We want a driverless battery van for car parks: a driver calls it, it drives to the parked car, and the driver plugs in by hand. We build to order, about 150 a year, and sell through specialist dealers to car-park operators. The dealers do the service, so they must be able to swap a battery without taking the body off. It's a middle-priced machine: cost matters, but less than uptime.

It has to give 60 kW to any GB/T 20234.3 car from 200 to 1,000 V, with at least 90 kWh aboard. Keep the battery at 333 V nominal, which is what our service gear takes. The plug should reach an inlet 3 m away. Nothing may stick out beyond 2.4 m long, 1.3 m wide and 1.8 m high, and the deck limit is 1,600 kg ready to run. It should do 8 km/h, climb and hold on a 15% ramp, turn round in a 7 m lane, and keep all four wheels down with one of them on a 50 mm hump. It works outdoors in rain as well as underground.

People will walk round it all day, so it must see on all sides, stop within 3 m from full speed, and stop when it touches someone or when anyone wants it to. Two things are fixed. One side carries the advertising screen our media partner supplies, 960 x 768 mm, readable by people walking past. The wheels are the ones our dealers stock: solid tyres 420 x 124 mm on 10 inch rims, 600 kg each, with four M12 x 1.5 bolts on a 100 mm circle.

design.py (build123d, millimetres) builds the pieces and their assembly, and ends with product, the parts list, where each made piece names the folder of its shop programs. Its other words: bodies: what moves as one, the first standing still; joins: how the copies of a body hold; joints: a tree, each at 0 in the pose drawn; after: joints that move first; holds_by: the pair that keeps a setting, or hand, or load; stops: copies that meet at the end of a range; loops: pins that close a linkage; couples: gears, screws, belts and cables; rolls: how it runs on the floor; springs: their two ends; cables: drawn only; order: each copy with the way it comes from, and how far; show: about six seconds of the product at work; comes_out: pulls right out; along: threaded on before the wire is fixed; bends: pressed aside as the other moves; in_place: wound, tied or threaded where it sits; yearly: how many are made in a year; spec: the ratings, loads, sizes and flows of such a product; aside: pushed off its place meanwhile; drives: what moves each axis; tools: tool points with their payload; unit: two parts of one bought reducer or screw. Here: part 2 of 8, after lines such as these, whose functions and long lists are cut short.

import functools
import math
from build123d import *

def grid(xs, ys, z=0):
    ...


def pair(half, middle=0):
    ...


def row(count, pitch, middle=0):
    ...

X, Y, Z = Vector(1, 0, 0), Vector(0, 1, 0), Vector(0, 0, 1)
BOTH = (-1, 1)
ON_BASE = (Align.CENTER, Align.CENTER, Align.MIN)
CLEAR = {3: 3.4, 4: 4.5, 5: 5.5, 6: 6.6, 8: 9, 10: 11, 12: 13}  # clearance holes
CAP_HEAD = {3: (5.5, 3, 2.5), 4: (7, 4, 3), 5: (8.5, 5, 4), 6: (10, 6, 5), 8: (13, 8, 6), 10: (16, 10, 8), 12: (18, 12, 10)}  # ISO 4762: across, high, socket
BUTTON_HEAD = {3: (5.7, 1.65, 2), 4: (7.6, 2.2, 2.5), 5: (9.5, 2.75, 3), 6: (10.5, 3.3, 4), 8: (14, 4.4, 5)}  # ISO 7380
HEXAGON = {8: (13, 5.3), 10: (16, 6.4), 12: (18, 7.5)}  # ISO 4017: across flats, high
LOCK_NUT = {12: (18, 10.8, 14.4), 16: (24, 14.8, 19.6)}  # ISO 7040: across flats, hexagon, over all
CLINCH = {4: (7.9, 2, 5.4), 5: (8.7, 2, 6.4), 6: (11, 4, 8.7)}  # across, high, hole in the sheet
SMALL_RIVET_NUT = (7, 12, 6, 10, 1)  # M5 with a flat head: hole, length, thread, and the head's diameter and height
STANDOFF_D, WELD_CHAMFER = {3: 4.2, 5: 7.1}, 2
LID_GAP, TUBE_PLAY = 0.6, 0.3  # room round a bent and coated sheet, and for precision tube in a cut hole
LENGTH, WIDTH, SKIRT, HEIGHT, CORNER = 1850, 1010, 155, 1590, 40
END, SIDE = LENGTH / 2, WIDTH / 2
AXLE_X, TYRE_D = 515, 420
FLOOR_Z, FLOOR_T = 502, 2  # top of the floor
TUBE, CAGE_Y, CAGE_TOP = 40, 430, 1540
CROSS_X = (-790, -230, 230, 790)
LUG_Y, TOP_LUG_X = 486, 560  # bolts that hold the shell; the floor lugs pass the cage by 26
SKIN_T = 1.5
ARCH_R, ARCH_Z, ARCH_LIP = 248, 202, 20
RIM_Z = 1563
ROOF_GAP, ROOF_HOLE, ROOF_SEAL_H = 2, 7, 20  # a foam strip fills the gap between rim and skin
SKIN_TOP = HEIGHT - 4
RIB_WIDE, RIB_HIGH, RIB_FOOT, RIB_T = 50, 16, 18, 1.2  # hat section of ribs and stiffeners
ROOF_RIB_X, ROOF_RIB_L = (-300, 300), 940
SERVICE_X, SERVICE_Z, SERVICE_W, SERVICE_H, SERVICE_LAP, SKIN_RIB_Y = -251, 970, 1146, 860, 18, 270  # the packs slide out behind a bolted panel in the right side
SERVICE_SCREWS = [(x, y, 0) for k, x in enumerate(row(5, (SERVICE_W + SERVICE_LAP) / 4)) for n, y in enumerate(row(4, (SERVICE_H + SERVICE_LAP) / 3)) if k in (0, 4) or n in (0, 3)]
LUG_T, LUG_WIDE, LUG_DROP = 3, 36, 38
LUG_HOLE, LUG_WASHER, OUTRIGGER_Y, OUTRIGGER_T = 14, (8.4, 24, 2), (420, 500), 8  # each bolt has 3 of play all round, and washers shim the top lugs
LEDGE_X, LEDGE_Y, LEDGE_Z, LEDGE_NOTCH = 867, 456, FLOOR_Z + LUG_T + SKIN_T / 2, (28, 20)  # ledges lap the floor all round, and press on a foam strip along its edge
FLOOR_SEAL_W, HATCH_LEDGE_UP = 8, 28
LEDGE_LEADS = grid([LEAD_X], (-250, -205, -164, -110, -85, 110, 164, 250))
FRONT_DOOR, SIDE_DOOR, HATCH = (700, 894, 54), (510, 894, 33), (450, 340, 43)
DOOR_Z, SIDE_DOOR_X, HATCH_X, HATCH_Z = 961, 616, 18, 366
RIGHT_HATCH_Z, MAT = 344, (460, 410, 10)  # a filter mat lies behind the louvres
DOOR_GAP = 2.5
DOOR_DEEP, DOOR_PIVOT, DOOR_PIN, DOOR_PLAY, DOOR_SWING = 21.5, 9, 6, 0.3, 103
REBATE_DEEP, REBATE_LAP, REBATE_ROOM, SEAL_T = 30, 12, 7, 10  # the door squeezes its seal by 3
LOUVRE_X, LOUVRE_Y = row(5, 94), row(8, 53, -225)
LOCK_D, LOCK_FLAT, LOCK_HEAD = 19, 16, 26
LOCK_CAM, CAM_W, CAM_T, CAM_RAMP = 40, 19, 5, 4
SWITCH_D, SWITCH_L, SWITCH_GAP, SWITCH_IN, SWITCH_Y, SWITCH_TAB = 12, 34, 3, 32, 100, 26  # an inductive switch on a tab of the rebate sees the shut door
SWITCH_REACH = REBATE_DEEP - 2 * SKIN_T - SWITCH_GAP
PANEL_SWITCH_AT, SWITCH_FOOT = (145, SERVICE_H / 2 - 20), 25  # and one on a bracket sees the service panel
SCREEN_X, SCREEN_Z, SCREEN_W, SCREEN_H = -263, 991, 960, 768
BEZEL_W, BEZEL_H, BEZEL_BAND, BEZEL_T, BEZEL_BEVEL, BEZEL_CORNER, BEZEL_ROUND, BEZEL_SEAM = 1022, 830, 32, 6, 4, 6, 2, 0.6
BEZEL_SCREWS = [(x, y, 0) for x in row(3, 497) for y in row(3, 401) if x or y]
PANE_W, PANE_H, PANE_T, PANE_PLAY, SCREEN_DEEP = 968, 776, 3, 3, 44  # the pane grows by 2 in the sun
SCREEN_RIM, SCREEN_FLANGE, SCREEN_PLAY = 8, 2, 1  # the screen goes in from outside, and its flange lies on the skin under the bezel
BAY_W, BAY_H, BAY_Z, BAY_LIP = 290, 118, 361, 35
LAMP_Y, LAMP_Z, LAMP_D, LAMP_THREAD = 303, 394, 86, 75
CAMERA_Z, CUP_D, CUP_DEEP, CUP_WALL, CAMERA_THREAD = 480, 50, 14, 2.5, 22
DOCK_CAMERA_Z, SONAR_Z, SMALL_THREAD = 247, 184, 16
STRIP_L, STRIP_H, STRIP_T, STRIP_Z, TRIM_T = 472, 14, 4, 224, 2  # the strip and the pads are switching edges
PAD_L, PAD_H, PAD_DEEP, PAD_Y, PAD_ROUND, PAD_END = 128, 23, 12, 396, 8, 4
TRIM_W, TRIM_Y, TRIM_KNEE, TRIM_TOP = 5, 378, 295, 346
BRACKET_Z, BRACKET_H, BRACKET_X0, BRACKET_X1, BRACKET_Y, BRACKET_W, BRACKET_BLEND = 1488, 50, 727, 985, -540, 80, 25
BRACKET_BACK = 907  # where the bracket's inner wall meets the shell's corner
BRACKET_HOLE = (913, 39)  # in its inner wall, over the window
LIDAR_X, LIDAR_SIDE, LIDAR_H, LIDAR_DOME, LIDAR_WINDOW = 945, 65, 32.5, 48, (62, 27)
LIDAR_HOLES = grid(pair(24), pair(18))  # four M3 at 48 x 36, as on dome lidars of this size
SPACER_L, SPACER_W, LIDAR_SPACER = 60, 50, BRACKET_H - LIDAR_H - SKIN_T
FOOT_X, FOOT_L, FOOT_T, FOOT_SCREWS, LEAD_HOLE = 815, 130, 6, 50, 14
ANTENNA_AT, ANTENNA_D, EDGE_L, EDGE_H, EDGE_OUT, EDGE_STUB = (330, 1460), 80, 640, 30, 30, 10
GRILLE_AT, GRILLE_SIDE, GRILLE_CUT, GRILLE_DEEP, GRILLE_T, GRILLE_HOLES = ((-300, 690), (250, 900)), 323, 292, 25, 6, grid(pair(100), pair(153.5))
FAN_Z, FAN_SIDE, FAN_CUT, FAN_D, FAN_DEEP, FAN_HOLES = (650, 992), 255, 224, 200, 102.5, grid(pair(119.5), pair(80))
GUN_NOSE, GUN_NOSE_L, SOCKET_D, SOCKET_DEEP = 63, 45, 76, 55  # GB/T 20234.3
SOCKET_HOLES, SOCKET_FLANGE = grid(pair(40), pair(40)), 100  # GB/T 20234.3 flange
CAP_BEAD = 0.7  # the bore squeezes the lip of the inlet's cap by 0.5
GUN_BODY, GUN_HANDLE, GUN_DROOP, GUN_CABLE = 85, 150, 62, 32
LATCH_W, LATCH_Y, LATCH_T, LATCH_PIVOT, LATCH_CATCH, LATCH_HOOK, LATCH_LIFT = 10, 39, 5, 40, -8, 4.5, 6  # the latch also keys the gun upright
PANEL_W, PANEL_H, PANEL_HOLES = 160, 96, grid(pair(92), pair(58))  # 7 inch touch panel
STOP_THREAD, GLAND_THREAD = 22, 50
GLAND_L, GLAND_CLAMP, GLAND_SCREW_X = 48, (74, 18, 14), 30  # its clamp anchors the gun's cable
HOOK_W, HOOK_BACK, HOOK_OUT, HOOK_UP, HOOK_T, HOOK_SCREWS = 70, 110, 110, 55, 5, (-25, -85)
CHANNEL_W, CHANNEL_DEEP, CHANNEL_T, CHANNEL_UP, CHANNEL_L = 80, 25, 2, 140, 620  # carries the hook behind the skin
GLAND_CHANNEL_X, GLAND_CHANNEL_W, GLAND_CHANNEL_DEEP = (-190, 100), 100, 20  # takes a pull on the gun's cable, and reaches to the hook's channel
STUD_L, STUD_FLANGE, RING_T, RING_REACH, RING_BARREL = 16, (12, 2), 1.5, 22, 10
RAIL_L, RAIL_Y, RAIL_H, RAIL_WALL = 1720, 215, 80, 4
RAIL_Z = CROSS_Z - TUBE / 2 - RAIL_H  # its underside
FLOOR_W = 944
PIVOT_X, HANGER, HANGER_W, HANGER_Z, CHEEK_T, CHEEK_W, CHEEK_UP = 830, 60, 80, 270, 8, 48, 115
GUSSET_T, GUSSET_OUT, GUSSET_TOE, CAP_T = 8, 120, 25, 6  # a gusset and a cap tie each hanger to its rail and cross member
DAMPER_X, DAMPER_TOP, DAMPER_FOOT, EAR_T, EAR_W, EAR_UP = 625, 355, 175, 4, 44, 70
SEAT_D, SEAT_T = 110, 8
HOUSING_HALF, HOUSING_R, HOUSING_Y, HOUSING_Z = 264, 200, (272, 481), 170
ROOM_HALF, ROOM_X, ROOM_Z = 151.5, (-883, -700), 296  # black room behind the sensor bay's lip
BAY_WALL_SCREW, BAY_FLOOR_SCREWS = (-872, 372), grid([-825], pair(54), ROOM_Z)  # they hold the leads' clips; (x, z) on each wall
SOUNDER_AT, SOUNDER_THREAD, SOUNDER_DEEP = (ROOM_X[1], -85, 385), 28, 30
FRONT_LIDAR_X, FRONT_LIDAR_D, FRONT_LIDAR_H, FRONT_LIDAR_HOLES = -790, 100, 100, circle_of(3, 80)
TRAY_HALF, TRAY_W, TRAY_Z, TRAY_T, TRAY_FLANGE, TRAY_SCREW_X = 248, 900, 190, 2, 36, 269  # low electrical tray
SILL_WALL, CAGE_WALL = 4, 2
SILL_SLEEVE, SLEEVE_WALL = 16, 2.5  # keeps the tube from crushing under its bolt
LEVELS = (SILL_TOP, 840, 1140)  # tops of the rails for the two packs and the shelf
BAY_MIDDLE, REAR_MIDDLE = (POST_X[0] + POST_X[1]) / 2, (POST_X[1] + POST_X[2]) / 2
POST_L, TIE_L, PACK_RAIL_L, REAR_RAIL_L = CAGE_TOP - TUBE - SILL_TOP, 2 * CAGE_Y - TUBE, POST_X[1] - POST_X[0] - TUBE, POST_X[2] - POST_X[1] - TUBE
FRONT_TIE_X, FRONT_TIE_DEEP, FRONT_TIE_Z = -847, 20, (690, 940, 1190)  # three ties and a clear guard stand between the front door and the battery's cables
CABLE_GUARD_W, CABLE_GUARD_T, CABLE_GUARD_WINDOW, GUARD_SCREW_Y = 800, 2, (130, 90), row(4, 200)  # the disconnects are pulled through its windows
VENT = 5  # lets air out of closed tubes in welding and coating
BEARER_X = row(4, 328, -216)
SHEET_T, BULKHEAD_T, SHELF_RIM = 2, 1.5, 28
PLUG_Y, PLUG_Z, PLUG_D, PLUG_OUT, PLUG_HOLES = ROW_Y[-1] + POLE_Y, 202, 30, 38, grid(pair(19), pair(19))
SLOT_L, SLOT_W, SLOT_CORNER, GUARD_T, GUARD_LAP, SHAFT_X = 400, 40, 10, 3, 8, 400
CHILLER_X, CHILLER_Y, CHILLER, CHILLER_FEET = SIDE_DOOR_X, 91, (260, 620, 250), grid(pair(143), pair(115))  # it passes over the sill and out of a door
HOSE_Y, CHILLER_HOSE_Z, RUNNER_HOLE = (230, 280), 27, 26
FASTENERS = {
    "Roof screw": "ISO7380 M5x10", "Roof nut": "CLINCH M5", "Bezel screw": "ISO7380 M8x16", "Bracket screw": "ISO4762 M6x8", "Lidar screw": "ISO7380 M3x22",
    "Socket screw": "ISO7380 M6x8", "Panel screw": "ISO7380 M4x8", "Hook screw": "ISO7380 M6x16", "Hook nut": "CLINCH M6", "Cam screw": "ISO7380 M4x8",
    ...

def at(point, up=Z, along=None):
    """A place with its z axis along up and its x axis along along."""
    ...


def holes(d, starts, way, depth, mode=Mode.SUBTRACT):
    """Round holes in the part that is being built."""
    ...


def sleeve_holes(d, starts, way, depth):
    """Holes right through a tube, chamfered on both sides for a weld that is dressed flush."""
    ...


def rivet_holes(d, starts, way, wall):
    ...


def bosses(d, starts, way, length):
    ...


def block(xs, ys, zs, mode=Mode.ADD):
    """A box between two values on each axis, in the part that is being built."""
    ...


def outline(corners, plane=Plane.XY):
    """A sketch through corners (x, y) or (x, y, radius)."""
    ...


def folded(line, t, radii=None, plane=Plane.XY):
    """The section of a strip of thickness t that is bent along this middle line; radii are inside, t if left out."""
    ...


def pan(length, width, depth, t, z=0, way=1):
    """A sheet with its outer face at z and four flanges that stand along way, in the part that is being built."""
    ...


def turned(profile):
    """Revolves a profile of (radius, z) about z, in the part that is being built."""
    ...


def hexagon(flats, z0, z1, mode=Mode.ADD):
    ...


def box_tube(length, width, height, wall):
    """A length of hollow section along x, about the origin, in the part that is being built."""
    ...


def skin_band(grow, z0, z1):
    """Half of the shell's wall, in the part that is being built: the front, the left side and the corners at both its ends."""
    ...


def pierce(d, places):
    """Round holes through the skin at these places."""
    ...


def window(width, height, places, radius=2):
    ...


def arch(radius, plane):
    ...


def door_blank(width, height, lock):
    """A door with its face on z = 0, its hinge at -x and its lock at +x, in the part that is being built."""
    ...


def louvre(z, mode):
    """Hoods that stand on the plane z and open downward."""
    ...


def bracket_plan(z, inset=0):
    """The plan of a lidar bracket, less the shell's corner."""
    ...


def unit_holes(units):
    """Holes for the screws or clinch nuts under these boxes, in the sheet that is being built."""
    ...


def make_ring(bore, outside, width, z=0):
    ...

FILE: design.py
def make_fastener(name):
    standard, size = FASTENERS[name].split()
    d, length = (*map(int, size[1:].split("x")), 0)[:2]
    with BuildPart() as fastener:
        if standard == "ISO4762":
            across, high, socket = CAP_HEAD[d]
            bosses(across, [(0, 0, 0)], Z, high)
            hexagon(socket, high / 2, high, Mode.SUBTRACT)
        elif standard == "ISO7380":
            across, high, socket = BUTTON_HEAD[d]
            turned([(0, 0), (across / 2, 0), (across / 2, 0.15 * high), (0.42 * across, 0.55 * high), (0.22 * across, high), (0, high)])
            hexagon(socket, high / 2, high, Mode.SUBTRACT)
        elif standard == "ISO4017":
            hexagon(HEXAGON[d][0], 0, HEXAGON[d][1])
        elif standard == "ISO7040":
            flats, high, tall = LOCK_NUT[d]
            hexagon(flats, 0, high)
            bosses(0.9 * flats, [(0, 0, 0)], Z, tall)
        elif standard == "ISO4035":
            hexagon(HEXAGON[d][0], 0, d / 2)
        elif standard == "STANDOFF":
            bosses(STANDOFF_D[d], [(0, 0, 0)], Z, length)
        elif standard == "CLINCH":
            across, high, shank = CLINCH[d]
            bosses(across, [(0, 0, 0)], Z, high)
            bosses(shank, [(0, 0, 0)], -Z, 0.9)
        if length and standard != "STANDOFF":
            bosses(d, [(0, 0, 0)], -Z, length)
        else:
            holes(d, [(0, 0, -1)], Z, 2 * d + length)
    return fastener.part


# ---------------------------------------------------------------- Shell
def make_left_skin():
    with BuildPart() as skin:
        skin_band(0, SKIRT, SKIN_TOP)
        for x in pair(AXLE_X):
            extrude(arch(ARCH_R, Plane(on_left(x, 0))), 5, both=True, mode=Mode.SUBTRACT)
        for size, place in (DOORS["front door"], DOORS["left door"], DOORS["left hatch"]):
            window(size[0] + 2 * DOOR_GAP, size[1] + 2 * DOOR_GAP, [place])
        window(SCREEN_W + 2 * (SCREEN_RIM + SCREEN_PLAY), SCREEN_H + 2 * (SCREEN_RIM + SCREEN_PLAY), [SCREEN], 1)
        window(BAY_W, BAY_H, [on_front(0, BAY_Z)], SKIN_T)
        pierce(CLEAR[8], [SCREEN * Pos(p) for p in BEZEL_SCREWS])
        pierce(LAMP_THREAD + 0.5, LAMPS[:2])
        pierce(STOP_THREAD + 0.3, STOPS[2:])
        pierce(CUP_D, [on_front(0, CAMERA_Z)])
        pierce(EDGE_STUB + 0.5, [STRIP, *PADS[:2]])
        pierce(SMALL_THREAD + 0.3, [on_front(0, DOCK_CAMERA_Z), on_front(0, SONAR_Z)])
        pierce(CLINCH[5][2], ROOF_SCREWS[:len(ROOF_SCREWS) // 2])
        pierce(CLEAR[6], [FOOT * Pos(x, 0) for x in pair(FOOT_SCREWS)])
        pierce(LEAD_HOLE, [FOOT])
    return skin.part


def make_right_skin():
    """Built like the left skin, and turned half round in the product."""
    back = lambda places: [HALF_TURN * place for place in places]
    with BuildPart() as skin:
        skin_band(0, SKIRT, SKIN_TOP)
        for x in pair(AXLE_X):
            extrude(arch(ARCH_R, Plane(on_left(x, 0))), 5, both=True, mode=Mode.SUBTRACT)
        for size, place in (DOORS["right door"], DOORS["right hatch"]):
            window(size[0] + 2 * DOOR_GAP, size[1] + 2 * DOOR_GAP, back([place]))
        window(PANEL_W, PANEL_H, back([PANEL]))
        window(SERVICE_W, SERVICE_H, back([SERVICE]), 3)
        pierce(CLINCH[5][2], back([SERVICE * Pos(p) for p in SERVICE_SCREWS]))
        window(GRILLE_CUT, GRILLE_CUT, back(GRILLES[:2]))
        pierce(CLINCH[4][2], back([grille * Pos(p) for grille in GRILLES[:2] for p in GRILLE_HOLES]))
        pierce(SMALL_THREAD + 0.3, back([ANTENNA, *REAR_SONARS]))
        pierce(EDGE_STUB + 0.5, back([EDGE, *PADS[2:]]))
        window(LATCH_W + 5, 22, back([socket * Pos(0, LATCH_Y + 4) for socket in SOCKETS]))
        pierce(CLEAR[4], back(PANEL_SCREWS))
        pierce(SOCKET_D - 8, back(SOCKETS))
        pierce(CLEAR[6], back([socket * Pos(p) for socket in SOCKETS for p in SOCKET_HOLES]))
        pierce(STOP_THREAD + 0.3, back(STOPS[:2]))
        pierce(GLAND_THREAD + 0.3, back([GLAND]))
        pierce(CLEAR[6], back([HOOK * Pos(0, y) for y in HOOK_SCREWS]))
        pierce(LAMP_THREAD + 0.5, back(LAMPS[2:]))
        pierce(CLINCH[5][2], ROOF_SCREWS[:len(ROOF_SCREWS) // 2])
        pierce(CLEAR[6], [FOOT * Pos(x, 0) for x in pair(FOOT_SCREWS)])
        pierce(LEAD_HOLE, [FOOT])
    return skin.part


def make_service_panel():
    """It lies on the skin, z = 0, on a foam tape that is not drawn."""
    with BuildPart() as panel:
        with BuildSketch():
            RectangleRounded(SERVICE_W + 2 * SERVICE_LAP, SERVICE_H + 2 * SERVICE_LAP, 8)
        extrude(amount=SKIN_T)
        holes(ROOF_HOLE, SERVICE_SCREWS, Z, SKIN_T)
        window(GRILLE_CUT, GRILLE_CUT, [Location()])
        holes(CLINCH[4][2], GRILLE_HOLES, Z, SKIN_T)
    return panel.part


def make_arch_lip():
    with BuildPart() as lip:
        extrude(arch(ARCH_R + SKIN_T, Plane.XY), -ARCH_LIP)
        extrude(arch(ARCH_R, Plane.XY), -ARCH_LIP, mode=Mode.SUBTRACT)
    return lip.part


def make_bay_lip():
    """Two of these line the sensor bay's mouth."""
    x, y = (BAY_W + SKIN_T) / 2, (BAY_H + SKIN_T) / 2
    with BuildPart() as lip:
        extrude(folded([(-x - SKIN_T / 2, y), (x, y), (x, SKIN_T / 2 - y)], SKIN_T), BAY_LIP, -Z)
    return lip.part


CUP_OUTSIDE = [(CUP_D / 2 + CUP_WALL, 0), (CUP_D / 2 + CUP_WALL, -CUP_DEEP - CUP_WALL)]
CUP_INSIDE = [(CUP_D / 2, 0), (CUP_D / 2, -CUP_DEEP), (CAMERA_THREAD / 2 + 0.25, -CUP_DEEP), (CAMERA_THREAD / 2 + 0.25, -CUP_DEEP - CUP_WALL)]


def make_camera_cup():
    with BuildPart() as cup:
        turned(CUP_OUTSIDE + CUP_INSIDE[::-1])
    return cup.part


def make_lug(bolt_y, hole, inward, leg):
    """An angle with its bolt at the origin, welded to the skin at +y."""
    wall = SIDE - SKIN_T - bolt_y - LUG_T / 2
    with BuildPart() as lug:
        extrude(folded([(-inward, LUG_T / 2), (wall, LUG_T / 2), (wall, leg)], LUG_T, plane=Plane.YZ), LUG_WIDE / 2, both=True)
        holes(hole, [(0, 0, 0)], Z, LUG_T)
    return lug.part


def make_floor_lug():
    return make_lug(LUG_Y, CLEAR[8], 10, LUG_DROP)


def make_top_lug():
    return make_lug(CAGE_Y, LUG_HOLE, LUG_WIDE / 2, -LUG_DROP)


def end_ledge(end):
    """The blank of a ledge across the front (-1) or the rear (1), in the part that is being built."""
    with BuildSketch() as plan:
        RectangleRounded(LENGTH - 2 * SKIN_T, WIDTH - 2 * SKIN_T, CORNER - SKIN_T)
        with Locations((end * (LEDGE_X + END), 0)):
            Rectangle(LENGTH, 2 * WIDTH, mode=Mode.INTERSECT)
    extrude(plan.sketch, SKIN_T / 2, both=True)


def hinge_notch(side):
    """Room for a side door's lower hinge: the left door hangs at its front edge, the right one at its rear."""
    x = SIDE_DOOR_X + side * (SIDE_DOOR[0] / 2 - DOOR_PIVOT)
    block(pair(LEDGE_NOTCH[0] / 2, x), (side * (SIDE - LEDGE_NOTCH[1]), side * SIDE), pair(SKIN_T), Mode.SUBTRACT)


def make_front_ledge():
    with BuildPart() as ledge:
        end_ledge(-1)
        for y in (0, DOOR_PIVOT - FRONT_DOOR[0] / 2):  # for the camera's cup and the door's hinge
            block((-END, LEDGE_NOTCH[1] - END), pair(LEDGE_NOTCH[0] / 2, y), pair(SKIN_T), Mode.SUBTRACT)
        pierce(LEAD_HOLE, LEDGE_LEADS)
    return ledge.part


def make_rear_ledge():
    with BuildPart() as ledge:
        end_ledge(1)
        hinge_notch(1)
    return ledge.part


LEDGE_ENDS = pair(HATCH[0] / 2 + REBATE_ROOM + SKIN_T + 1, HATCH_X)


def make_side_ledge():
    with BuildPart() as ledge:
        block((-LEDGE_X, LEDGE_ENDS[0]), (LEDGE_Y, SIDE - SKIN_T), pair(SKIN_T / 2))
    return ledge.part


def make_door_ledge(side):
    with BuildPart() as ledge:
        block((LEDGE_ENDS[1], LEDGE_X), (side * LEDGE_Y, side * (SIDE - SKIN_T)), pair(SKIN_T / 2))
        hinge_notch(side)
    return ledge.part


def make_left_ledge():
    return make_door_ledge(-1)


def make_right_ledge():
    return make_door_ledge(1)


def make_hatch_ledge():
    """Carries the ledge on behind a hatch, and shuts the part of its opening that lies above the floor."""
    wall = SIDE - REBATE_DEEP - SKIN_T / 2
    with BuildPart() as ledge:
        extrude(folded([(LEDGE_Y, 0), (wall, 0), (wall, HATCH_LEDGE_UP)], SKIN_T, plane=Plane.YZ), (LEDGE_ENDS[1] - LEDGE_ENDS[0]) / 2, both=True)
    return ledge.part


def make_floor_seal():
    """Drawn as it is squeezed."""
    # The ledges' notches at the hatches, hinges and camera are closed with seam sealant, which is not drawn
    with BuildPart() as seal:
        with BuildSketch():
            Rectangle(2 * (LEDGE_X + FLOOR_SEAL_W), 2 * (LEDGE_Y + FLOOR_SEAL_W))
            Rectangle(2 * LEDGE_X, 2 * LEDGE_Y, mode=Mode.SUBTRACT)
        extrude(amount=LUG_T)
    return seal.part


def make_roof_plate():
    grow = ROOF_GAP + SKIN_T
    with BuildPart() as plate:
        with BuildSketch():
            RectangleRounded(LENGTH + 2 * grow, WIDTH + 2 * grow, CORNER + grow)
        extrude(amount=-SKIN_T)
    return plate.part


def make_roof_rim():
    """The two halves are tacked together on their own shell, on 2 mm spacers."""
    with BuildPart() as rim:
        skin_band(ROOF_GAP + SKIN_T, RIM_Z, HEIGHT - SKIN_T)
        pierce(ROOF_HOLE, ROOF_SCREWS[:len(ROOF_SCREWS) // 2])
    return rim.part


def make_roof_seal():
    """Drawn as it is squeezed."""
    with BuildPart() as seal:
        with BuildSketch(Plane.XY.offset(RIM_Z + 1)):
            RectangleRounded(LENGTH + 2 * ROOF_GAP, WIDTH + 2 * ROOF_GAP, CORNER + ROOF_GAP)
            RectangleRounded(LENGTH, WIDTH, CORNER, mode=Mode.SUBTRACT)
        extrude(amount=ROOF_SEAL_H)
        pierce(ROOF_HOLE, ROOF_SCREWS)
    return seal.part


def make_hat(length):
    foot, wall, low, high = RIB_WIDE / 2 + RIB_FOOT, (RIB_WIDE - RIB_T) / 2, -RIB_T / 2, RIB_T / 2 - RIB_HIGH
    with BuildPart() as hat:
        extrude(folded([(-foot, low), (-wall, low), (-wall, high), (wall, high), (wall, low), (foot, low)], RIB_T, plane=Plane.YZ), length / 2, both=True)
    return hat.part


def make_roof_rib():
    return make_hat(ROOF_RIB_L)


# ---------------------------------------------------------------- Doors
def make_front_stiffener():
    return make_hat(FRONT_DOOR[0] - 40)


def make_side_stiffener():
    return make_hat(SIDE_DOOR[0] - 40)


def make_front_door():
    with BuildPart() as door:
        door_blank(*FRONT_DOOR)
    return door.part


def make_side_door():
    with BuildPart() as door:
        door_blank(*SIDE_DOOR)
        louvre(0, Mode.ADD)
        louvre(-SKIN_T, Mode.SUBTRACT)
    return door.part


def make_door_mat():
    with BuildPart() as mat:
        block(pair(MAT[0] / 2), pair(MAT[1] / 2, sum(LOUVRE_Y) / len(LOUVRE_Y)), (-SKIN_T, -SKIN_T - MAT[2]))
    return mat.part


def make_fan_door():
    fans = [Pos(0, z - DOOR_Z) for z in FAN_Z]
    with BuildPart() as door:
        door_blank(*SIDE_DOOR)
        window(FAN_CUT, FAN_CUT, fans)
        pierce(CLINCH[4][2], [fan * Pos(p) for fan in fans for p in FAN_HOLES])
    return door.part


def make_hatch():
    with BuildPart() as door:
        door_blank(*HATCH)
    return door.part


def make_rebate(width, height, lock):
    """The frame behind a door: it carries the seal and the hinge pins, and the lock's cam reaches behind it."""
    lock_lap = max(REBATE_LAP, lock - LOCK_CAM + 8)
    with BuildPart() as rebate:
        pan(width + 2 * (REBATE_ROOM + SKIN_T), height + 2 * (DOOR_GAP + SKIN_T), REBATE_DEEP - SKIN_T, SKIN_T, -REBATE_DEEP)
        with BuildSketch(Plane.XY.offset(-REBATE_DEEP)):
            with Locations(((REBATE_LAP - lock_lap) / 2, 0)):
                RectangleRounded(width - REBATE_LAP - lock_lap, height - 2 * REBATE_LAP, 5)
        extrude(amount=SKIN_T, mode=Mode.SUBTRACT)
        x, (y0, y1) = width / 2 - SWITCH_IN, pair(SWITCH_TAB / 2, SWITCH_Y)
        extrude(outline([(width / 2, y0), (width / 2, y1), (x - SWITCH_TAB / 2, y1, 5), (x - SWITCH_TAB / 2, y0, 5)], Plane.XY.offset(-REBATE_DEEP)), SKIN_T, Z)
        holes(SWITCH_D + 0.3, [(x, SWITCH_Y, -REBATE_DEEP)], Z, SKIN_T)
        holes(8.4, [(DOOR_PIVOT - width / 2, -height, -DOOR_PIVOT)], Y, 2 * height)
    return rebate.part


def make_front_rebate():
    return make_rebate(*FRONT_DOOR)


def make_side_rebate():
    return make_rebate(*SIDE_DOOR)


def make_hatch_rebate():
    return make_rebate(*HATCH)


def make_switch_bracket():
    """Welded to the skin over the service opening; z = 0 is the face on which its switch sits."""
    web, foot = SERVICE_H / 2 - PANEL_SWITCH_AT[1] + 4, SWITCH_REACH + SWITCH_GAP - 1.5 * SKIN_T
    with BuildPart() as bracket:
        extrude(folded([(-SWITCH_TAB / 2, -SKIN_T / 2), (web, -SKIN_T / 2), (web, foot), (web + SWITCH_FOOT, foot)], SKIN_T, plane=Plane.YZ), SWITCH_TAB / 2, both=True)
        holes(SWITCH_D + 0.3, [(0, 0, 0)], -Z, SKIN_T)
    return bracket.part


def make_door_switch():
    with BuildPart() as switch:
        bosses(SWITCH_D, [(0, 0, SWITCH_REACH)], -Z, SWITCH_L)
    return switch.part


def make_seal(width, height, lock):
    with BuildPart() as seal:
        with BuildSketch(Plane.XY.offset(SKIN_T - REBATE_DEEP)):
            Rectangle(width + 2, height + 2)
            Rectangle(width - 22, height - 22, mode=Mode.SUBTRACT)
        extrude(amount=SEAL_T)
    return seal.part


def make_hinge_pin():
    """A hexagon screw M8 whose dog point is the door's pivot; z = 0 is the nut's outer face."""
    with BuildPart() as pin:
        hexagon(10, 0, 5.5)
        turned([(0, 0), (4, 0), (4, -8), (DOOR_PIN / 2, -8), (DOOR_PIN / 2, -15), (DOOR_PIN / 2 - 1, -16), (0, -16)])
    return pin.part


def make_lock_barrel():
    with BuildPart() as barrel:
        bosses(LOCK_D, [(0, 0, 0)], -Z, REBATE_DEEP)
        block(pair(LOCK_D), pair(LOCK_FLAT / 2), (0, -REBATE_DEEP), Mode.INTERSECT)
        turned([(0, 0), (LOCK_HEAD / 2, 0), (LOCK_HEAD / 2, 2), (LOCK_HEAD / 2 - 2.5, 4.5), (0, 4.5)])
        holes(13.1, [(0, 0, 5)], -Z, REBATE_DEEP + 5)
    return barrel.part


def make_lock_plug():
    with BuildPart() as plug:
        bosses(13, [(0, 0, -REBATE_DEEP - 0.1)], Z, REBATE_DEEP + 3.6)
        block(pair(1.2), pair(4), (4, -12), Mode.SUBTRACT)  # keyway
        block(pair(4), pair(4), (-REBATE_DEEP, -REBATE_DEEP - CAM_T))  # square that drives the cam
        holes(4, [(0, 0, -REBATE_DEEP - CAM_T)], Z, 10)
    return plug.part


def make_lock_cam():
    half = CAM_W / 2
    with BuildPart() as cam:
        extrude(outline([(-half, -half, 8), (LOCK_CAM, -half, 2), (LOCK_CAM, half, 2), (-half, half, 8)], Plane.XY.offset(-REBATE_DEEP - 0.1)), CAM_T, -Z)
        for side in BOTH:  # ramps that draw the door onto its seal
            extrude(outline([(side, -REBATE_DEEP), (side * (half + 0.5), -REBATE_DEEP), (side * (half + 0.5), -REBATE_DEEP - CAM_RAMP)], Plane.YZ.offset(20)), LOCK_CAM, X, mode=Mode.SUBTRACT)
        block(pair(4.05), pair(4.05), (0, -2 * REBATE_DEEP), Mode.SUBTRACT)
    return cam.part


# ---------------------------------------------------------------- Screen
def make_bezel():
    width, height = BEZEL_W - 2 * BEZEL_BAND, BEZEL_H - 2 * BEZEL_BAND
    with BuildPart() as bezel:
        with BuildSketch():
            RectangleRounded(BEZEL_W, BEZEL_H, BEZEL_ROUND)
            RectangleRounded(width, height, BEZEL_CORNER, mode=Mode.SUBTRACT)
        extrude(amount=BEZEL_T)
        chamfer(bezel.faces().sort_by(Axis.Z)[-1].inner_wires()[0].edges(), BEZEL_BEVEL)
        for sx, sy in CORNERS:  # mitre seams
            groove = Plane((sx * BEZEL_W / 2, sy * BEZEL_H / 2, BEZEL_T), (sy, -sx, 0), (-sx, -sy, 0))
            extrude(outline([(-BEZEL_SEAM, 0), (0, -BEZEL_SEAM), (BEZEL_SEAM, 0), (0, BEZEL_SEAM)], groove), 1.6 * BEZEL_BAND, groove.z_dir, mode=Mode.SUBTRACT)
        holes(CLEAR[8], BEZEL_SCREWS, Z, BEZEL_T)
    return bezel.part


def make_screen_pane():
    with BuildPart() as pane:
        with BuildSketch():
            RectangleRounded(PANE_W, PANE_H, 3)
        extrude(amount=-PANE_T)
    return pane.part


def make_screen_case():
    with BuildPart() as case:
        block(pair(BEZEL_W / 2 - 4), pair(BEZEL_H / 2 - 4), (0, -SCREEN_FLANGE))
        block(pair(SCREEN_W / 2 + SCREEN_RIM), pair(SCREEN_H / 2 + SCREEN_RIM), (0, -SCREEN_DEEP + 6))
        for x in row(5, SCREEN_W / 5):
            block(pair(12, x), pair(SCREEN_H / 2), (-14, -SCREEN_DEEP))  # ribs behind the modules
        block(pair((PANE_W + PANE_PLAY) / 2), pair((PANE_H + PANE_PLAY) / 2), (0, -PANE_T), Mode.SUBTRACT)
        block(pair(SCREEN_W / 2), pair(SCREEN_H / 2), (0, -PANE_T - 15), Mode.SUBTRACT)
        holes(CLEAR[8], BEZEL_SCREWS, -Z, SCREEN_FLANGE)
    return case.part


def make_screen_face():
    with BuildPart() as face:
        block(pair(SCREEN_W / 2), pair(SCREEN_H / 2), (-PANE_T - 1, -PANE_T - 15))
    return face.part


# ---------------------------------------------------------------- Lamps, sensors and trim; z = 0 is the skin's outer face
def make_lamp_housing():
    r, body = LAMP_D / 2, LAMP_THREAD / 2
    with BuildPart() as housing:
        turned([(0, -48), (body - 10, -48), (body, -36), (body, 0), (r, 0), (r, 3), (r - 3, 3), (r - 3, 1), (r - 11, 1), (r - 11, 3), (r - 14, 3), (r - 19, -8), (0, -8)])
    return housing.part


def make_lamp_lens():
    r = LAMP_D / 2 - 20
    with BuildPart() as lens:
        with BuildSketch(Plane.XZ):
            with BuildLine():
                Polyline((0, 6), (0, -8), (r, -8), (r, -6))
                TangentArc((0, 6), (r, -6), tangent=(1, 0))
            make_face()
        revolve(axis=Axis.Z)
    return lens.part


def make_camera():
    with BuildPart() as camera:
        turned([(0, -22), (CAMERA_THREAD / 2, -22), (CAMERA_THREAD / 2, 0), (CUP_D / 2 - 1, 0), (CUP_D / 2 - 1, 4), (15, 4), (13, 9), (9, 9), (8, 7), (0, 8.5)])
    return camera.part


def make_docking_camera():
    with BuildPart() as camera:
        extrude(outline([(-15, 0), (15, 0), (15, 13, 2), (-15, 5, 2)], Plane.YZ), 11, both=True)
        bosses(SMALL_THREAD, [(0, 0, 0)], -Z, 18)
        holes(12, [(0, -2, 14)], Vector(0, 4, -15), 7)  # the lens looks a little down
    return camera.part


def make_sonar():
    with BuildPart() as sonar:
        turned([(0, -22), (SMALL_THREAD / 2, -22), (SMALL_THREAD / 2, 0), (11, 0), (10, 2.5), (7, 2.5), (7, 2), (0, 2)])
    return sonar.part


def make_front_strip():
    with BuildPart() as strip:
        block(pair(STRIP_L / 2), pair(STRIP_H / 2), (0, STRIP_T))
        bosses(EDGE_STUB, [(0, 0, 0)], -Z, 10)  # its leads leave here
    return strip.part

def make_corner_trim():
    with BuildPart() as trim:
        line = [(TRIM_Y, SKIRT + PAD_H), (TRIM_Y, TRIM_KNEE), (SIDE - CORNER - 2, TRIM_TOP)]
        extrude(folded(line, TRIM_W, [1]), TRIM_T / 2, both=True)
    return trim.part


def make_corner_pad():
    with BuildPart() as pad:
        extrude(outline([(-PAD_H / 2, 0), (PAD_H / 2, 0), (PAD_H / 2, PAD_DEEP, PAD_ROUND), (-PAD_H / 2, PAD_DEEP, PAD_ROUND)], Plane.YZ), PAD_L / 2, both=True)
        fillet([edge for end in pad.faces().filter_by(Axis.X) for edge in end.edges() if edge.center().Z > 0.1], PAD_END)
        bosses(EDGE_STUB, [(0, 0, 0)], -Z, 10)  # its leads leave here
    return pad.part


def make_bracket_wall():
    outer, inner = pair((BRACKET_W - SKIN_T) / 2, BRACKET_Y)
    x0, x1 = BRACKET_X0 + SKIN_T / math.sqrt(2), BRACKET_X1 - SKIN_T / 2
    line = [(x0 + 1, -SIDE - 1), (x0 - SIDE - outer, outer), (x1, outer), (x1, inner), (BRACKET_BACK, inner)]
    with BuildPart() as wall:
        extrude(folded(line, SKIN_T, [BRACKET_BLEND, SKIN_T, SKIN_T], Plane.XY.offset(BRACKET_Z)), BRACKET_H - SKIN_T, Z)
        block(pair(LIDAR_WINDOW[0] / 2, LIDAR_X - 1), pair(BRACKET_W, BRACKET_Y), (BRACKET_Z, BRACKET_Z + LIDAR_WINDOW[1]), Mode.SUBTRACT)
        holes(4, [(BRACKET_HOLE[0], BRACKET_Y, BRACKET_Z + BRACKET_HOLE[1])], Y, BRACKET_W)
    return wall.part


def make_bracket_top():
    with BuildPart() as top:
        extrude(bracket_plan(BRACKET_Z + BRACKET_H), SKIN_T, -Z)
        holes(CLEAR[3], [Vector(LIDAR_X, BRACKET_Y, BRACKET_Z) + p for p in LIDAR_HOLES], Z, BRACKET_H)
    return top.part


def make_bracket_bottom():
    with BuildPart() as bottom:
        extrude(bracket_plan(BRACKET_Z, SKIN_T), SKIN_T, Z)
        block((LIDAR_X - LIDAR_SIDE / 2 - 1, LENGTH), pair(WIDTH), (0, HEIGHT), Mode.SUBTRACT)  # it reaches the wall's end post, and steadies it
        block((BRACKET_BACK - 4, LENGTH), pair(SPACER_W / 2, BRACKET_Y), (0, HEIGHT), Mode.SUBTRACT)  # the lidar's plug passes here
    return bottom.part


def make_bracket_foot():
    with BuildPart() as foot:
        block(pair(FOOT_L / 2), pair(BRACKET_H / 2 - SKIN_T), (0, FOOT_T))
        holes(6, grid(pair(FOOT_SCREWS), [0]), Z, FOOT_T)
        holes(LEAD_HOLE + 6, [(0, 0, 0)], Z, FOOT_T)
    return foot.part


def make_grommet(hole=LEAD_HOLE, bore=8, sheet=SKIN_T):
    r = hole / 2
    with BuildPart() as grommet:
        turned([(bore / 2, 2.5), (r + 1.5, 2.5, 1), (r + 1.5, 0), (r, 0), (r, -sheet), (r + 1, -sheet), (r, -sheet - 3), (bore / 2, -sheet - 3)])
    return grommet.part


def make_lidar_spacer():
    """Carries the lidar's heat into the bracket."""
    with BuildPart() as spacer:
        block(pair(SPACER_L / 2), pair(SPACER_W / 2), (0, LIDAR_SPACER))
        holes(CLEAR[3], LIDAR_HOLES, Z, LIDAR_SPACER)
    return spacer.part


def make_lidar_body():
    """It hangs from its base, on z = 0."""
    with BuildPart() as body:
        block(pair(LIDAR_SIDE / 2), pair(LIDAR_SIDE / 2), (0, -4))
        block(pair(LIDAR_SIDE / 2 - 5), pair(LIDAR_SIDE / 2 - 5), (0, -LIDAR_H))
        with Locations(*grid(row(9, 7), [0], -LIDAR_H / 2)):
            Box(2.5, LIDAR_SIDE, LIDAR_H)  # fins
        bosses(12, [(0, 0, -14)], -X, LIDAR_SIDE / 2 + 8)  # M12 socket
        holes(3, LIDAR_HOLES, -Z, 7)
    return body.part


def make_lidar_dome():
    with BuildPart() as dome:
        with Locations((0, 0, -LIDAR_H - 7)):
            Sphere(LIDAR_DOME / 2, arc_size2=0, align=(Align.CENTER, Align.CENTER, Align.MAX))
    return dome.part


# ---------------------------------------------------------------- Rear fittings; z = 0 is the skin's outer face
def make_socket(contacts):
    """The gun's holster, or with its contacts the refill inlet."""
    with BuildPart() as socket:
        with BuildSketch(Plane.XY.offset(-SKIN_T)):
            RectangleRounded(SOCKET_FLANGE, SOCKET_FLANGE, 10)
        extrude(amount=-8)
        bosses(SOCKET_D, [(0, 0, -SKIN_T)], -Z, SOCKET_DEEP)
        bosses(SOCKET_D - 8.5, [(0, 0, -SKIN_T)], Z, 5)
        block(pair(12), (0, LATCH_Y + 19), (-SKIN_T, -26))
        block(pair(LATCH_W / 2 + 0.5), (LATCH_Y - 1, LATCH_Y + 13), (0, -22), Mode.SUBTRACT)  # pocket and catch for the gun's latch
        block(pair(LATCH_W / 2 + 0.5), (LATCH_Y - LATCH_HOOK - 1, LATCH_Y), (LATCH_CATCH, -22), Mode.SUBTRACT)
        holes(GUN_NOSE + 0.4, [(0, 0, 5)], -Z, GUN_NOSE_L + 1)
        holes(6, SOCKET_HOLES, -Z, 10)
        if contacts:
            bosses(12, grid(pair(17), [0], -GUN_NOSE_L), Z, 35)  # DC+ and DC-
            bosses(6, grid(row(3, 14), [-19], -GUN_NOSE_L), Z, 35)  # earth and auxiliary supply
            bosses(3, grid(row(4, 9), [18], -GUN_NOSE_L), Z, 30)  # CAN and plug sensing
    return socket.part


GUN_WAY = Vector(0, -math.sin(math.radians(GUN_DROOP)), math.cos(math.radians(GUN_DROOP)))
GUN_TAIL = Vector(0, 0, GUN_BODY) + GUN_WAY * GUN_HANDLE


def make_gun():
    with BuildPart() as gun:
        turned([(0, 4 - GUN_NOSE_L), (GUN_NOSE / 2 - 2, 4 - GUN_NOSE_L), (GUN_NOSE / 2, 6 - GUN_NOSE_L), (GUN_NOSE / 2, 4), (37, 4), (37, 50), (30, GUN_BODY + 15), (20, GUN_BODY + 28), (0, GUN_BODY + 28)])
        with Locations(at((0, 0, GUN_BODY), GUN_WAY)):
            Cone(25, 20, GUN_HANDLE, align=ON_BASE)
        for x in pair(LATCH_W / 2 + 2.2):
            block(pair(2, x), (30, LATCH_Y + LATCH_T + 3), pair(10, LATCH_PIVOT))  # cheeks of the latch
        holes(3.1, [(-LATCH_W, LATCH_Y + LATCH_T / 2, LATCH_PIVOT)], X, 2 * LATCH_W)
        holes(12.2, grid(pair(17), [0], -GUN_NOSE_L), Z, 40)
    return gun.part


def make_gun_latch():
    """The thumb presses its tail; its spring lies inside the gun and is not drawn."""
    top, low, catch = LATCH_Y + LATCH_T, LATCH_Y - LATCH_HOOK, LATCH_CATCH - 0.3
    with BuildPart() as latch:
        extrude(outline([(top, -19), (top, 60), (top + 4, 70), (top + 4, 95), (LATCH_Y, 95), (LATCH_Y, catch), (low, catch), (low, catch - 2), (LATCH_Y + 0.5, -19)], Plane.YZ), LATCH_W / 2, both=True)
        bosses(3, [(1 - LATCH_W, LATCH_Y + LATCH_T / 2, LATCH_PIVOT)], X, 2 * LATCH_W - 2)
    return latch.part


def make_inlet_cap():
    """It plugs the bore, covers the latch's pocket, and is pulled off for a refill."""
    with BuildPart() as cap:
        bosses(SOCKET_D, [(0, 0, 0)], Z, 8)
        block(pair(12), (0, LATCH_Y + 19), (0, 8))
        block(pair(15), pair(3), (8, 22))  # grip
        holes(SOCKET_D - 8, [(0, 0, 0)], Z, 4)
        r = GUN_NOSE / 2
        turned([(r - 3, 4), (r, 4), (r, -1), (r + CAP_BEAD, -2.5), (r + CAP_BEAD, -3.5), (r - 0.5, -7), (r - 3, -7)])  # sealing lip
    return cap.part


def make_touch_panel():
    with BuildPart() as panel:
        block(pair(100), pair(66), (-SKIN_T, -10))
        block(pair(85), pair(52), (-10, -36))
        block(pair(PANEL_W / 2 - 1), pair(PANEL_H / 2 - 1), (0, -SKIN_T))
        holes(4, PANEL_HOLES, -Z, 10)
    return panel.part


def louvred_front(side, cut, screws):
    """The front and frame of a grille or fan, in the part that is being built; its slats shed rain."""
    with BuildSketch() as front:
        RectangleRounded(side, side, 6)
    extrude(front.sketch, GRILLE_T)
    with BuildSketch() as frame:
        RectangleRounded(cut - 1, cut - 1, 3)
    extrude(frame.sketch, -GRILLE_DEEP)
    block(pair(cut / 2 - 8), pair(cut / 2 - 8), (-6, 4 - GRILLE_DEEP), Mode.SUBTRACT)
    for y in row((cut - 30) // 16, 16):
        extrude(outline([(y - 12, GRILLE_T), (y + 1, GRILLE_T), (y + 13, -6), (y, -6)], Plane.YZ), cut / 2 - 8, both=True, mode=Mode.SUBTRACT)
    holes(CLEAR[4], screws, Z, GRILLE_T)


def make_grille():
    """Its filter mat is not drawn."""
    with BuildPart() as grille:
        louvred_front(GRILLE_SIDE, GRILLE_CUT, GRILLE_HOLES)
        with Locations(*grid(row(3, 92), row(3, 92), -GRILLE_DEEP)):
            Box(86, 86, 10, mode=Mode.SUBTRACT)
    return grille.part


FAN_PLUGS = [at((-FAN_D / 2 - 8, y, -35), -X) for y in pair(8)]  # in, and on to the next fan


def make_fan():
    with BuildPart() as fan:
        louvred_front(FAN_SIDE, FAN_CUT, FAN_HOLES)
        bosses(FAN_D, [(0, 0, -GRILLE_DEEP)], -Z, FAN_DEEP - GRILLE_DEEP)
        bosses(10, [plug.position for plug in FAN_PLUGS], X, 10)
        holes(FAN_D - 8, [(0, 0, -10)], -Z, FAN_DEEP)
        bosses(70, [(0, 0, -45)], -Z, 45)
        with Locations(*[Rot(0, 0, 90 * k) * Pos(0, 0, -47) for k in range(2)]):
            Box(FAN_D - 4, 4, 4)  # struts
        with Locations(*[Rot(0, 0, 72 * k) * Pos(60, 0, -72) * Rot(35, 0, 0) for k in range(5)]):
            Box(60, 50, 2)  # blades
    return fan.part


def make_antenna():
    with BuildPart() as antenna:
        turned([(0, -20), (SMALL_THREAD / 2, -20), (SMALL_THREAD / 2, 0), (ANTENNA_D / 2, 0), (ANTENNA_D / 2 - 3, 15, 6), (0, 15)])
    return antenna.part


def make_safety_edge():
    with BuildPart() as edge:
        extrude(outline([(-EDGE_H / 2, 0), (EDGE_H / 2, 0), (EDGE_H / 2, EDGE_OUT, 12), (-EDGE_H / 2, EDGE_OUT, 12)], Plane.YZ), EDGE_L / 2, both=True)
        bosses(EDGE_STUB, [(0, 0, 0)], -Z, 10)  # its lead leaves here
    return edge.part


def make_stop_body():
    with BuildPart() as body:
        turned([(0, -47), (9, -47), (9, -13), (STOP_THREAD / 2, -13), (STOP_THREAD / 2, 0), (14.75, 0), (14.75, 11), (0, 11)])
        block(pair(7), pair(8), (-15, -47))  # two normally closed contacts
    return body.part


def make_stop_head():
    with BuildPart() as head:
        turned([(0, 11), (9, 11), (9, 20), (20, 20), (20, 35, 6), (0, 39)])
    return head.part


def make_gland():
    across, thick, high = GLAND_CLAMP
    with BuildPart() as gland:
        turned([(GUN_CABLE / 2, -15), (GLAND_THREAD / 2, -15), (GLAND_THREAD / 2, 0), (28, 0), (28, 28), (23, GLAND_L - high), (23, GLAND_L), (GUN_CABLE / 2, GLAND_L)])
        hexagon(60, 0, 11.5)
        block(pair(across / 2), pair(thick / 2), (GLAND_L - high, GLAND_L))  # the clamp's ears
        bosses(10, grid(pair(GLAND_SCREW_X), [thick / 2], GLAND_L - high / 2), Y, 4)  # and the heads of its two screws
        holes(GUN_CABLE + 1, [(0, 0, -15)], Z, GLAND_L + 15)
    return gland.part


def make_gland_channel():
    y, web, edge = (GLAND_CHANNEL_W - CHANNEL_T) / 2, -SKIN_T - CHANNEL_T / 2, -SKIN_T - GLAND_CHANNEL_DEEP
    with BuildPart() as channel:
        extrude(folded([(-y, edge), (-y, web), (y, web), (y, edge)], CHANNEL_T, plane=Plane.YZ.offset(GLAND_CHANNEL_X[0])), GLAND_CHANNEL_X[1] - GLAND_CHANNEL_X[0], X)
        holes(GLAND_THREAD + 1, [(0, 0, 0)], -Z, SKIN_T + CHANNEL_T)
    return channel.part


def make_cable_hook():
    with BuildPart() as hook:
        line = [(-HOOK_BACK, HOOK_T / 2), (0, HOOK_T / 2), (0, HOOK_OUT), (HOOK_UP, HOOK_OUT)]
        extrude(folded(line, HOOK_T, plane=Plane.YZ), HOOK_W / 2, both=True)
        holes(CLEAR[6], grid([0], HOOK_SCREWS), Z, HOOK_T)
    return hook.part


def make_hook_channel():
    x, web, edge = (CHANNEL_W - CHANNEL_T) / 2, -SKIN_T - CHANNEL_T / 2, -SKIN_T - CHANNEL_DEEP
    with BuildPart() as channel:
        extrude(folded([(-x, edge), (-x, web), (x, web), (x, edge)], CHANNEL_T, plane=Plane.XZ.offset(-CHANNEL_UP)), CHANNEL_L, -Y)
        holes(CLINCH[6][2], grid([0], HOOK_SCREWS), -Z, SKIN_T + CHANNEL_T)
    return channel.part


# ---------------------------------------------------------------- Earth points; z = 0 is the sheet that the stud is welded to
def make_earth_stud():
    with BuildPart() as stud:
        bosses(STUD_FLANGE[0], [(0, 0, 0)], Z, STUD_FLANGE[1])
        bosses(6, [(0, 0, 0)], Z, STUD_L)
    return stud.part


def make_earth_lug():
    seat = STUD_FLANGE[1]
    with BuildPart() as lug:
        extrude(outline([(-6.5, -6.5, 6), (12, -6.5, 3), (12, 6.5, 3), (-6.5, 6.5, 6)], Plane.XY.offset(seat)), RING_T, Z)
        bosses(RING_BARREL, [(8, 0, seat + RING_BARREL / 2 + 0.5)], X, RING_REACH - 8)
        holes(6.4, [(0, 0, seat)], Z, RING_T)
    return lug.part


# ---------------------------------------------------------------- Ladder frame and cage; tubes lie along x about their middle
def make_main_rail():
    with BuildPart() as rail:
        box_tube(RAIL_L, TUBE, RAIL_H, RAIL_WALL)
        rivet_holes(8, grid(pair(TRAY_SCREW_X), [0], -RAIL_H / 2), Z, RAIL_WALL)
    return rail.part


def make_cross_member():
    with BuildPart() as member:
        box_tube(FLOOR_W, TUBE, TUBE, SILL_WALL)
        rivet_holes(10, grid(pair(CAGE_Y), [0], TUBE / 2), -Z, SILL_WALL)
    return member.part


def make_outrigger():
    """Lies under the end of a cross member and carries a floor lug, whose bolt is at the origin."""
    with BuildPart() as outrigger:
        extrude(outline([(x, y - LUG_Y, 5) for x, y in zip((-TUBE / 2, TUBE / 2, TUBE / 2, -TUBE / 2), sorted(2 * OUTRIGGER_Y))]), OUTRIGGER_T, -Z)
        holes(LUG_HOLE, [(0, 0, 0)], -Z, OUTRIGGER_T)
    return outrigger.part


def make_hanger():
    with BuildPart() as hanger:
        box_tube(RAIL_Z - HANGER_Z, HANGER_W, HANGER, RAIL_WALL)
    return hanger.part


def make_hanger_gusset():
    """Its x runs outward from the rail's middle, and its y is the height."""
    side, notch, top = HANGER_W / 2, (TUBE + TUBE_PLAY) / 2, RAIL_Z + RAIL_H
    with BuildPart() as gusset:
        extrude(outline([(-side, HANGER_Z), (side, HANGER_Z), (GUSSET_OUT, top - GUSSET_TOE), (GUSSET_OUT, top), (-side, top)]), GUSSET_T / 2, both=True)
        extrude(outline([(-notch, RAIL_Z, 4), (notch, RAIL_Z, 4), (notch, top + 1), (-notch, top + 1)]), GUSSET_T, both=True, mode=Mode.SUBTRACT)
    return gusset.part


def make_rail_cap():
    """Closes the rail's end and laps the hanger."""
    with BuildPart() as cap:
        with BuildSketch():
            RectangleRounded(HANGER_W, RAIL_Z + RAIL_H - HANGER_Z, 4)
        extrude(amount=CAP_T)
    return cap.part


def make_eye_plate(width, up, t):
    with BuildPart() as plate:
        with BuildSketch():
            Circle(width / 2)
            Rectangle(width, up, align=(Align.CENTER, Align.MIN))
            Circle(6.2, mode=Mode.SUBTRACT)
        extrude(amount=t / 2, both=True)
    return plate.part


def make_hanger_cheek():
    return make_eye_plate(CHEEK_W, CHEEK_UP, CHEEK_T)


def make_damper_lug():
    return make_eye_plate(EAR_W, EAR_UP, EAR_T)


def make_spring_seat():
    with BuildPart() as seat:
        bosses(SEAT_D, [(0, 0, 0)], -Z, SEAT_T)
        holes(10, [(0, 0, 0)], -Z, SEAT_T)
    return seat.part


def make_floor():
    with BuildPart() as floor:
        block(pair(LEDGE_X + FLOOR_SEAL_W), pair(FLOOR_W / 2), (0, -FLOOR_T))
        holes(CLEAR[10], grid(CROSS_X, pair(CAGE_Y)), -Z, FLOOR_T)
        for side in BOTH:
            block(pair(CROSS_X[2] - TUBE / 2 - 2), (side * (LEDGE_Y + FLOOR_SEAL_W), side * WIDTH), (0, -FLOOR_T), Mode.SUBTRACT)  # the hatch's lock passes here as the shell is lowered
        holes(CLINCH[6][2], [(CHILLER_X + x, CHILLER_Y + y, 0) for x, y, z in CHILLER_FEET], -Z, FLOOR_T)
        window(SLOT_W, SLOT_L, [Pos(SHAFT_X, 0)], SLOT_CORNER)
    return floor.part


def make_wheel_housing():
    x, top = HOUSING_HALF - SKIN_T / 2, FLOOR_Z - FLOOR_T - SKIN_T / 2
    with BuildPart() as housing:
        line = [(-x, HOUSING_Z), (-x, top), (x, top), (x, HOUSING_Z)]
        extrude(folded(line, SKIN_T, [HOUSING_R, HOUSING_R], Plane.XZ), (HOUSING_Y[1] - HOUSING_Y[0]) / 2, both=True)
    return housing.part


def make_sensor_room():
    front, back, y = ROOM_X[0], ROOM_X[1] - SKIN_T / 2, ROOM_HALF - SKIN_T / 2
    with BuildPart() as room:
        extrude(folded([(front, -y), (back, -y), (back, y), (front, y)], SKIN_T, plane=Plane.XY.offset(ROOM_Z)), RAIL_Z + RAIL_H - ROOM_Z, Z)
        holes(LEAD_HOLE, [(ROOM_X[1], 0, ROOM_Z + 25)], -X, SKIN_T)
        holes(SOUNDER_THREAD + 0.5, [SOUNDER_AT], -X, SKIN_T)
        holes(CLINCH[5][2], [(BAY_WALL_SCREW[0], -ROOM_HALF, BAY_WALL_SCREW[1])], Y, 2 * ROOM_HALF)
    return room.part


def make_sensor_floor():
    with BuildPart() as floor:
        block((ROOM_X[0], ROOM_X[1] + 4), pair(ROOM_HALF + 4), (ROOM_Z, ROOM_Z - SHEET_T))
        holes(CLEAR[4], [Vector(FRONT_LIDAR_X, 0, ROOM_Z) + p for p in FRONT_LIDAR_HOLES], -Z, SHEET_T)
        holes(CLINCH[5][2], BAY_FLOOR_SCREWS, -Z, SHEET_T)
    return floor.part


SCANNER_PLUGS = [at((FRONT_LIDAR_D / 2 + 10, y, 25), X) for y in (0, -20)]  # Ethernet; supply and safe outputs


def make_front_lidar():
    r = FRONT_LIDAR_D / 2
    with BuildPart() as lidar:
        turned([(0, 0), (r, 0), (r, 35), (r - 2, 35), (r - 2, FRONT_LIDAR_H - 15), (r, FRONT_LIDAR_H - 15), (r, FRONT_LIDAR_H, 6), (0, FRONT_LIDAR_H)])
        bosses(12, [plug.position for plug in SCANNER_PLUGS], -X, r)
        holes(4, FRONT_LIDAR_HOLES, Z, 8)
    return lidar.part


def make_sounder():
    r = SOUNDER_THREAD / 2
    with BuildPart() as sounder:
        turned([(0, -SOUNDER_DEEP), (r, -SOUNDER_DEEP), (r, 0), (r + 7, 0), (r + 7, 18, 3), (r - 4, 18), (3, 4), (0, 4)])
    return sounder.part


def make_low_tray():
    x, bottom, top = TRAY_HALF - TRAY_T / 2, TRAY_Z - TRAY_T / 2, RAIL_Z - TRAY_T / 2
    with BuildPart() as tray:
        extrude(folded([(-x - TRAY_FLANGE, top), (-x, top), (-x, bottom), (x, bottom), (x, top), (x + TRAY_FLANGE, top)], TRAY_T, plane=Plane.XZ), TRAY_W / 2, both=True)
        for side in BOTH:
            block(pair(LENGTH), (side * (RAIL_Y + TUBE), side * WIDTH), (RAIL_Z - 2 * TRAY_T, RAIL_Z), Mode.SUBTRACT)  # clears the wheel housings
        holes(CLEAR[8], grid(pair(TRAY_SCREW_X), pair(RAIL_Y), RAIL_Z), -Z, TRAY_T)
        unit_holes(IN_TRAY)
    return tray.part


def make_sill():
    with BuildPart() as sill:
        box_tube(RAIL_L, TUBE, TUBE, SILL_WALL)
        sleeve_holes(SILL_SLEEVE, grid(CROSS_X, [0], TUBE / 2), -Z, TUBE)
        rivet_holes(10, grid(BEARER_X, [0], TUBE / 2), -Z, SILL_WALL)
    return sill.part


def make_sill_sleeve():
    return make_ring(SILL_SLEEVE - 2 * SLEEVE_WALL, SILL_SLEEVE, TUBE)


def make_post():
    with BuildPart() as post:
        box_tube(POST_L, TUBE, TUBE, CAGE_WALL)
        holes(VENT, [(0, 0, TUBE / 2)], -Z, CAGE_WALL)
    return post.part


def make_top_rail():
    with BuildPart() as rail:
        box_tube(RAIL_L, TUBE, TUBE, SILL_WALL)
        rivet_holes(8, grid(pair(TOP_LUG_X), [0], TUBE / 2), -Z, SILL_WALL)
    return rail.part


def make_top_tie():
    with BuildPart() as tie:
        box_tube(TIE_L, TUBE, TUBE, CAGE_WALL)
        holes(VENT, [(0, 0, TUBE / 2)], -Z, CAGE_WALL)
    return tie.part


def make_front_tie():
    with BuildPart() as tie:
        box_tube(TIE_L, TUBE, FRONT_TIE_DEEP, CAGE_WALL)
        holes(SMALL_RIVET_NUT[0], grid(GUARD_SCREW_Y, [0], FRONT_TIE_DEEP / 2), -Z, CAGE_WALL)
    return tie.part


def make_cable_guard():
    """One of two halves, which pass through the front door; its x runs outward from the middle, and its y is the height."""
    with BuildPart() as guard:
        with BuildSketch():
            with Locations((CABLE_GUARD_W / 4, (FRONT_TIE_Z[0] + FRONT_TIE_Z[-1]) / 2)):
                RectangleRounded(CABLE_GUARD_W / 2 - 2, FRONT_TIE_Z[-1] - FRONT_TIE_Z[0] + TUBE, 10)
        extrude(amount=CABLE_GUARD_T / 2, both=True)
        window(*CABLE_GUARD_WINDOW, [Pos(0, z + PLUG_Z) for z in LEVELS[:2]], 10)
        pierce(ROOF_HOLE, grid(GUARD_SCREW_Y[2:], FRONT_TIE_Z))
    return guard.part


def make_runner():
    """A pack slides across on two of these; the coolant hoses pass through the lower ones."""
    with BuildPart() as runner:
        box_tube(TIE_L, TUBE, TUBE, CAGE_WALL)
        holes(RUNNER_HOLE, grid(HOSE_Y, [-TUBE / 2]), Y, TUBE)
    return runner.part


def make_pack_rail():
    with BuildPart() as rail:
        box_tube(PACK_RAIL_L, TUBE, TUBE, SILL_WALL)
        rivet_holes(10, [(x - BAY_MIDDLE, 0, TUBE / 2) for x in BEARER_X], -Z, SILL_WALL)
    return rail.part


def make_rear_rail():
    with BuildPart() as rail:
        box_tube(REAR_RAIL_L, TUBE, TUBE, CAGE_WALL)
        holes(VENT, [(0, 0, -TUBE / 2)], Z, CAGE_WALL)
    return rail.part
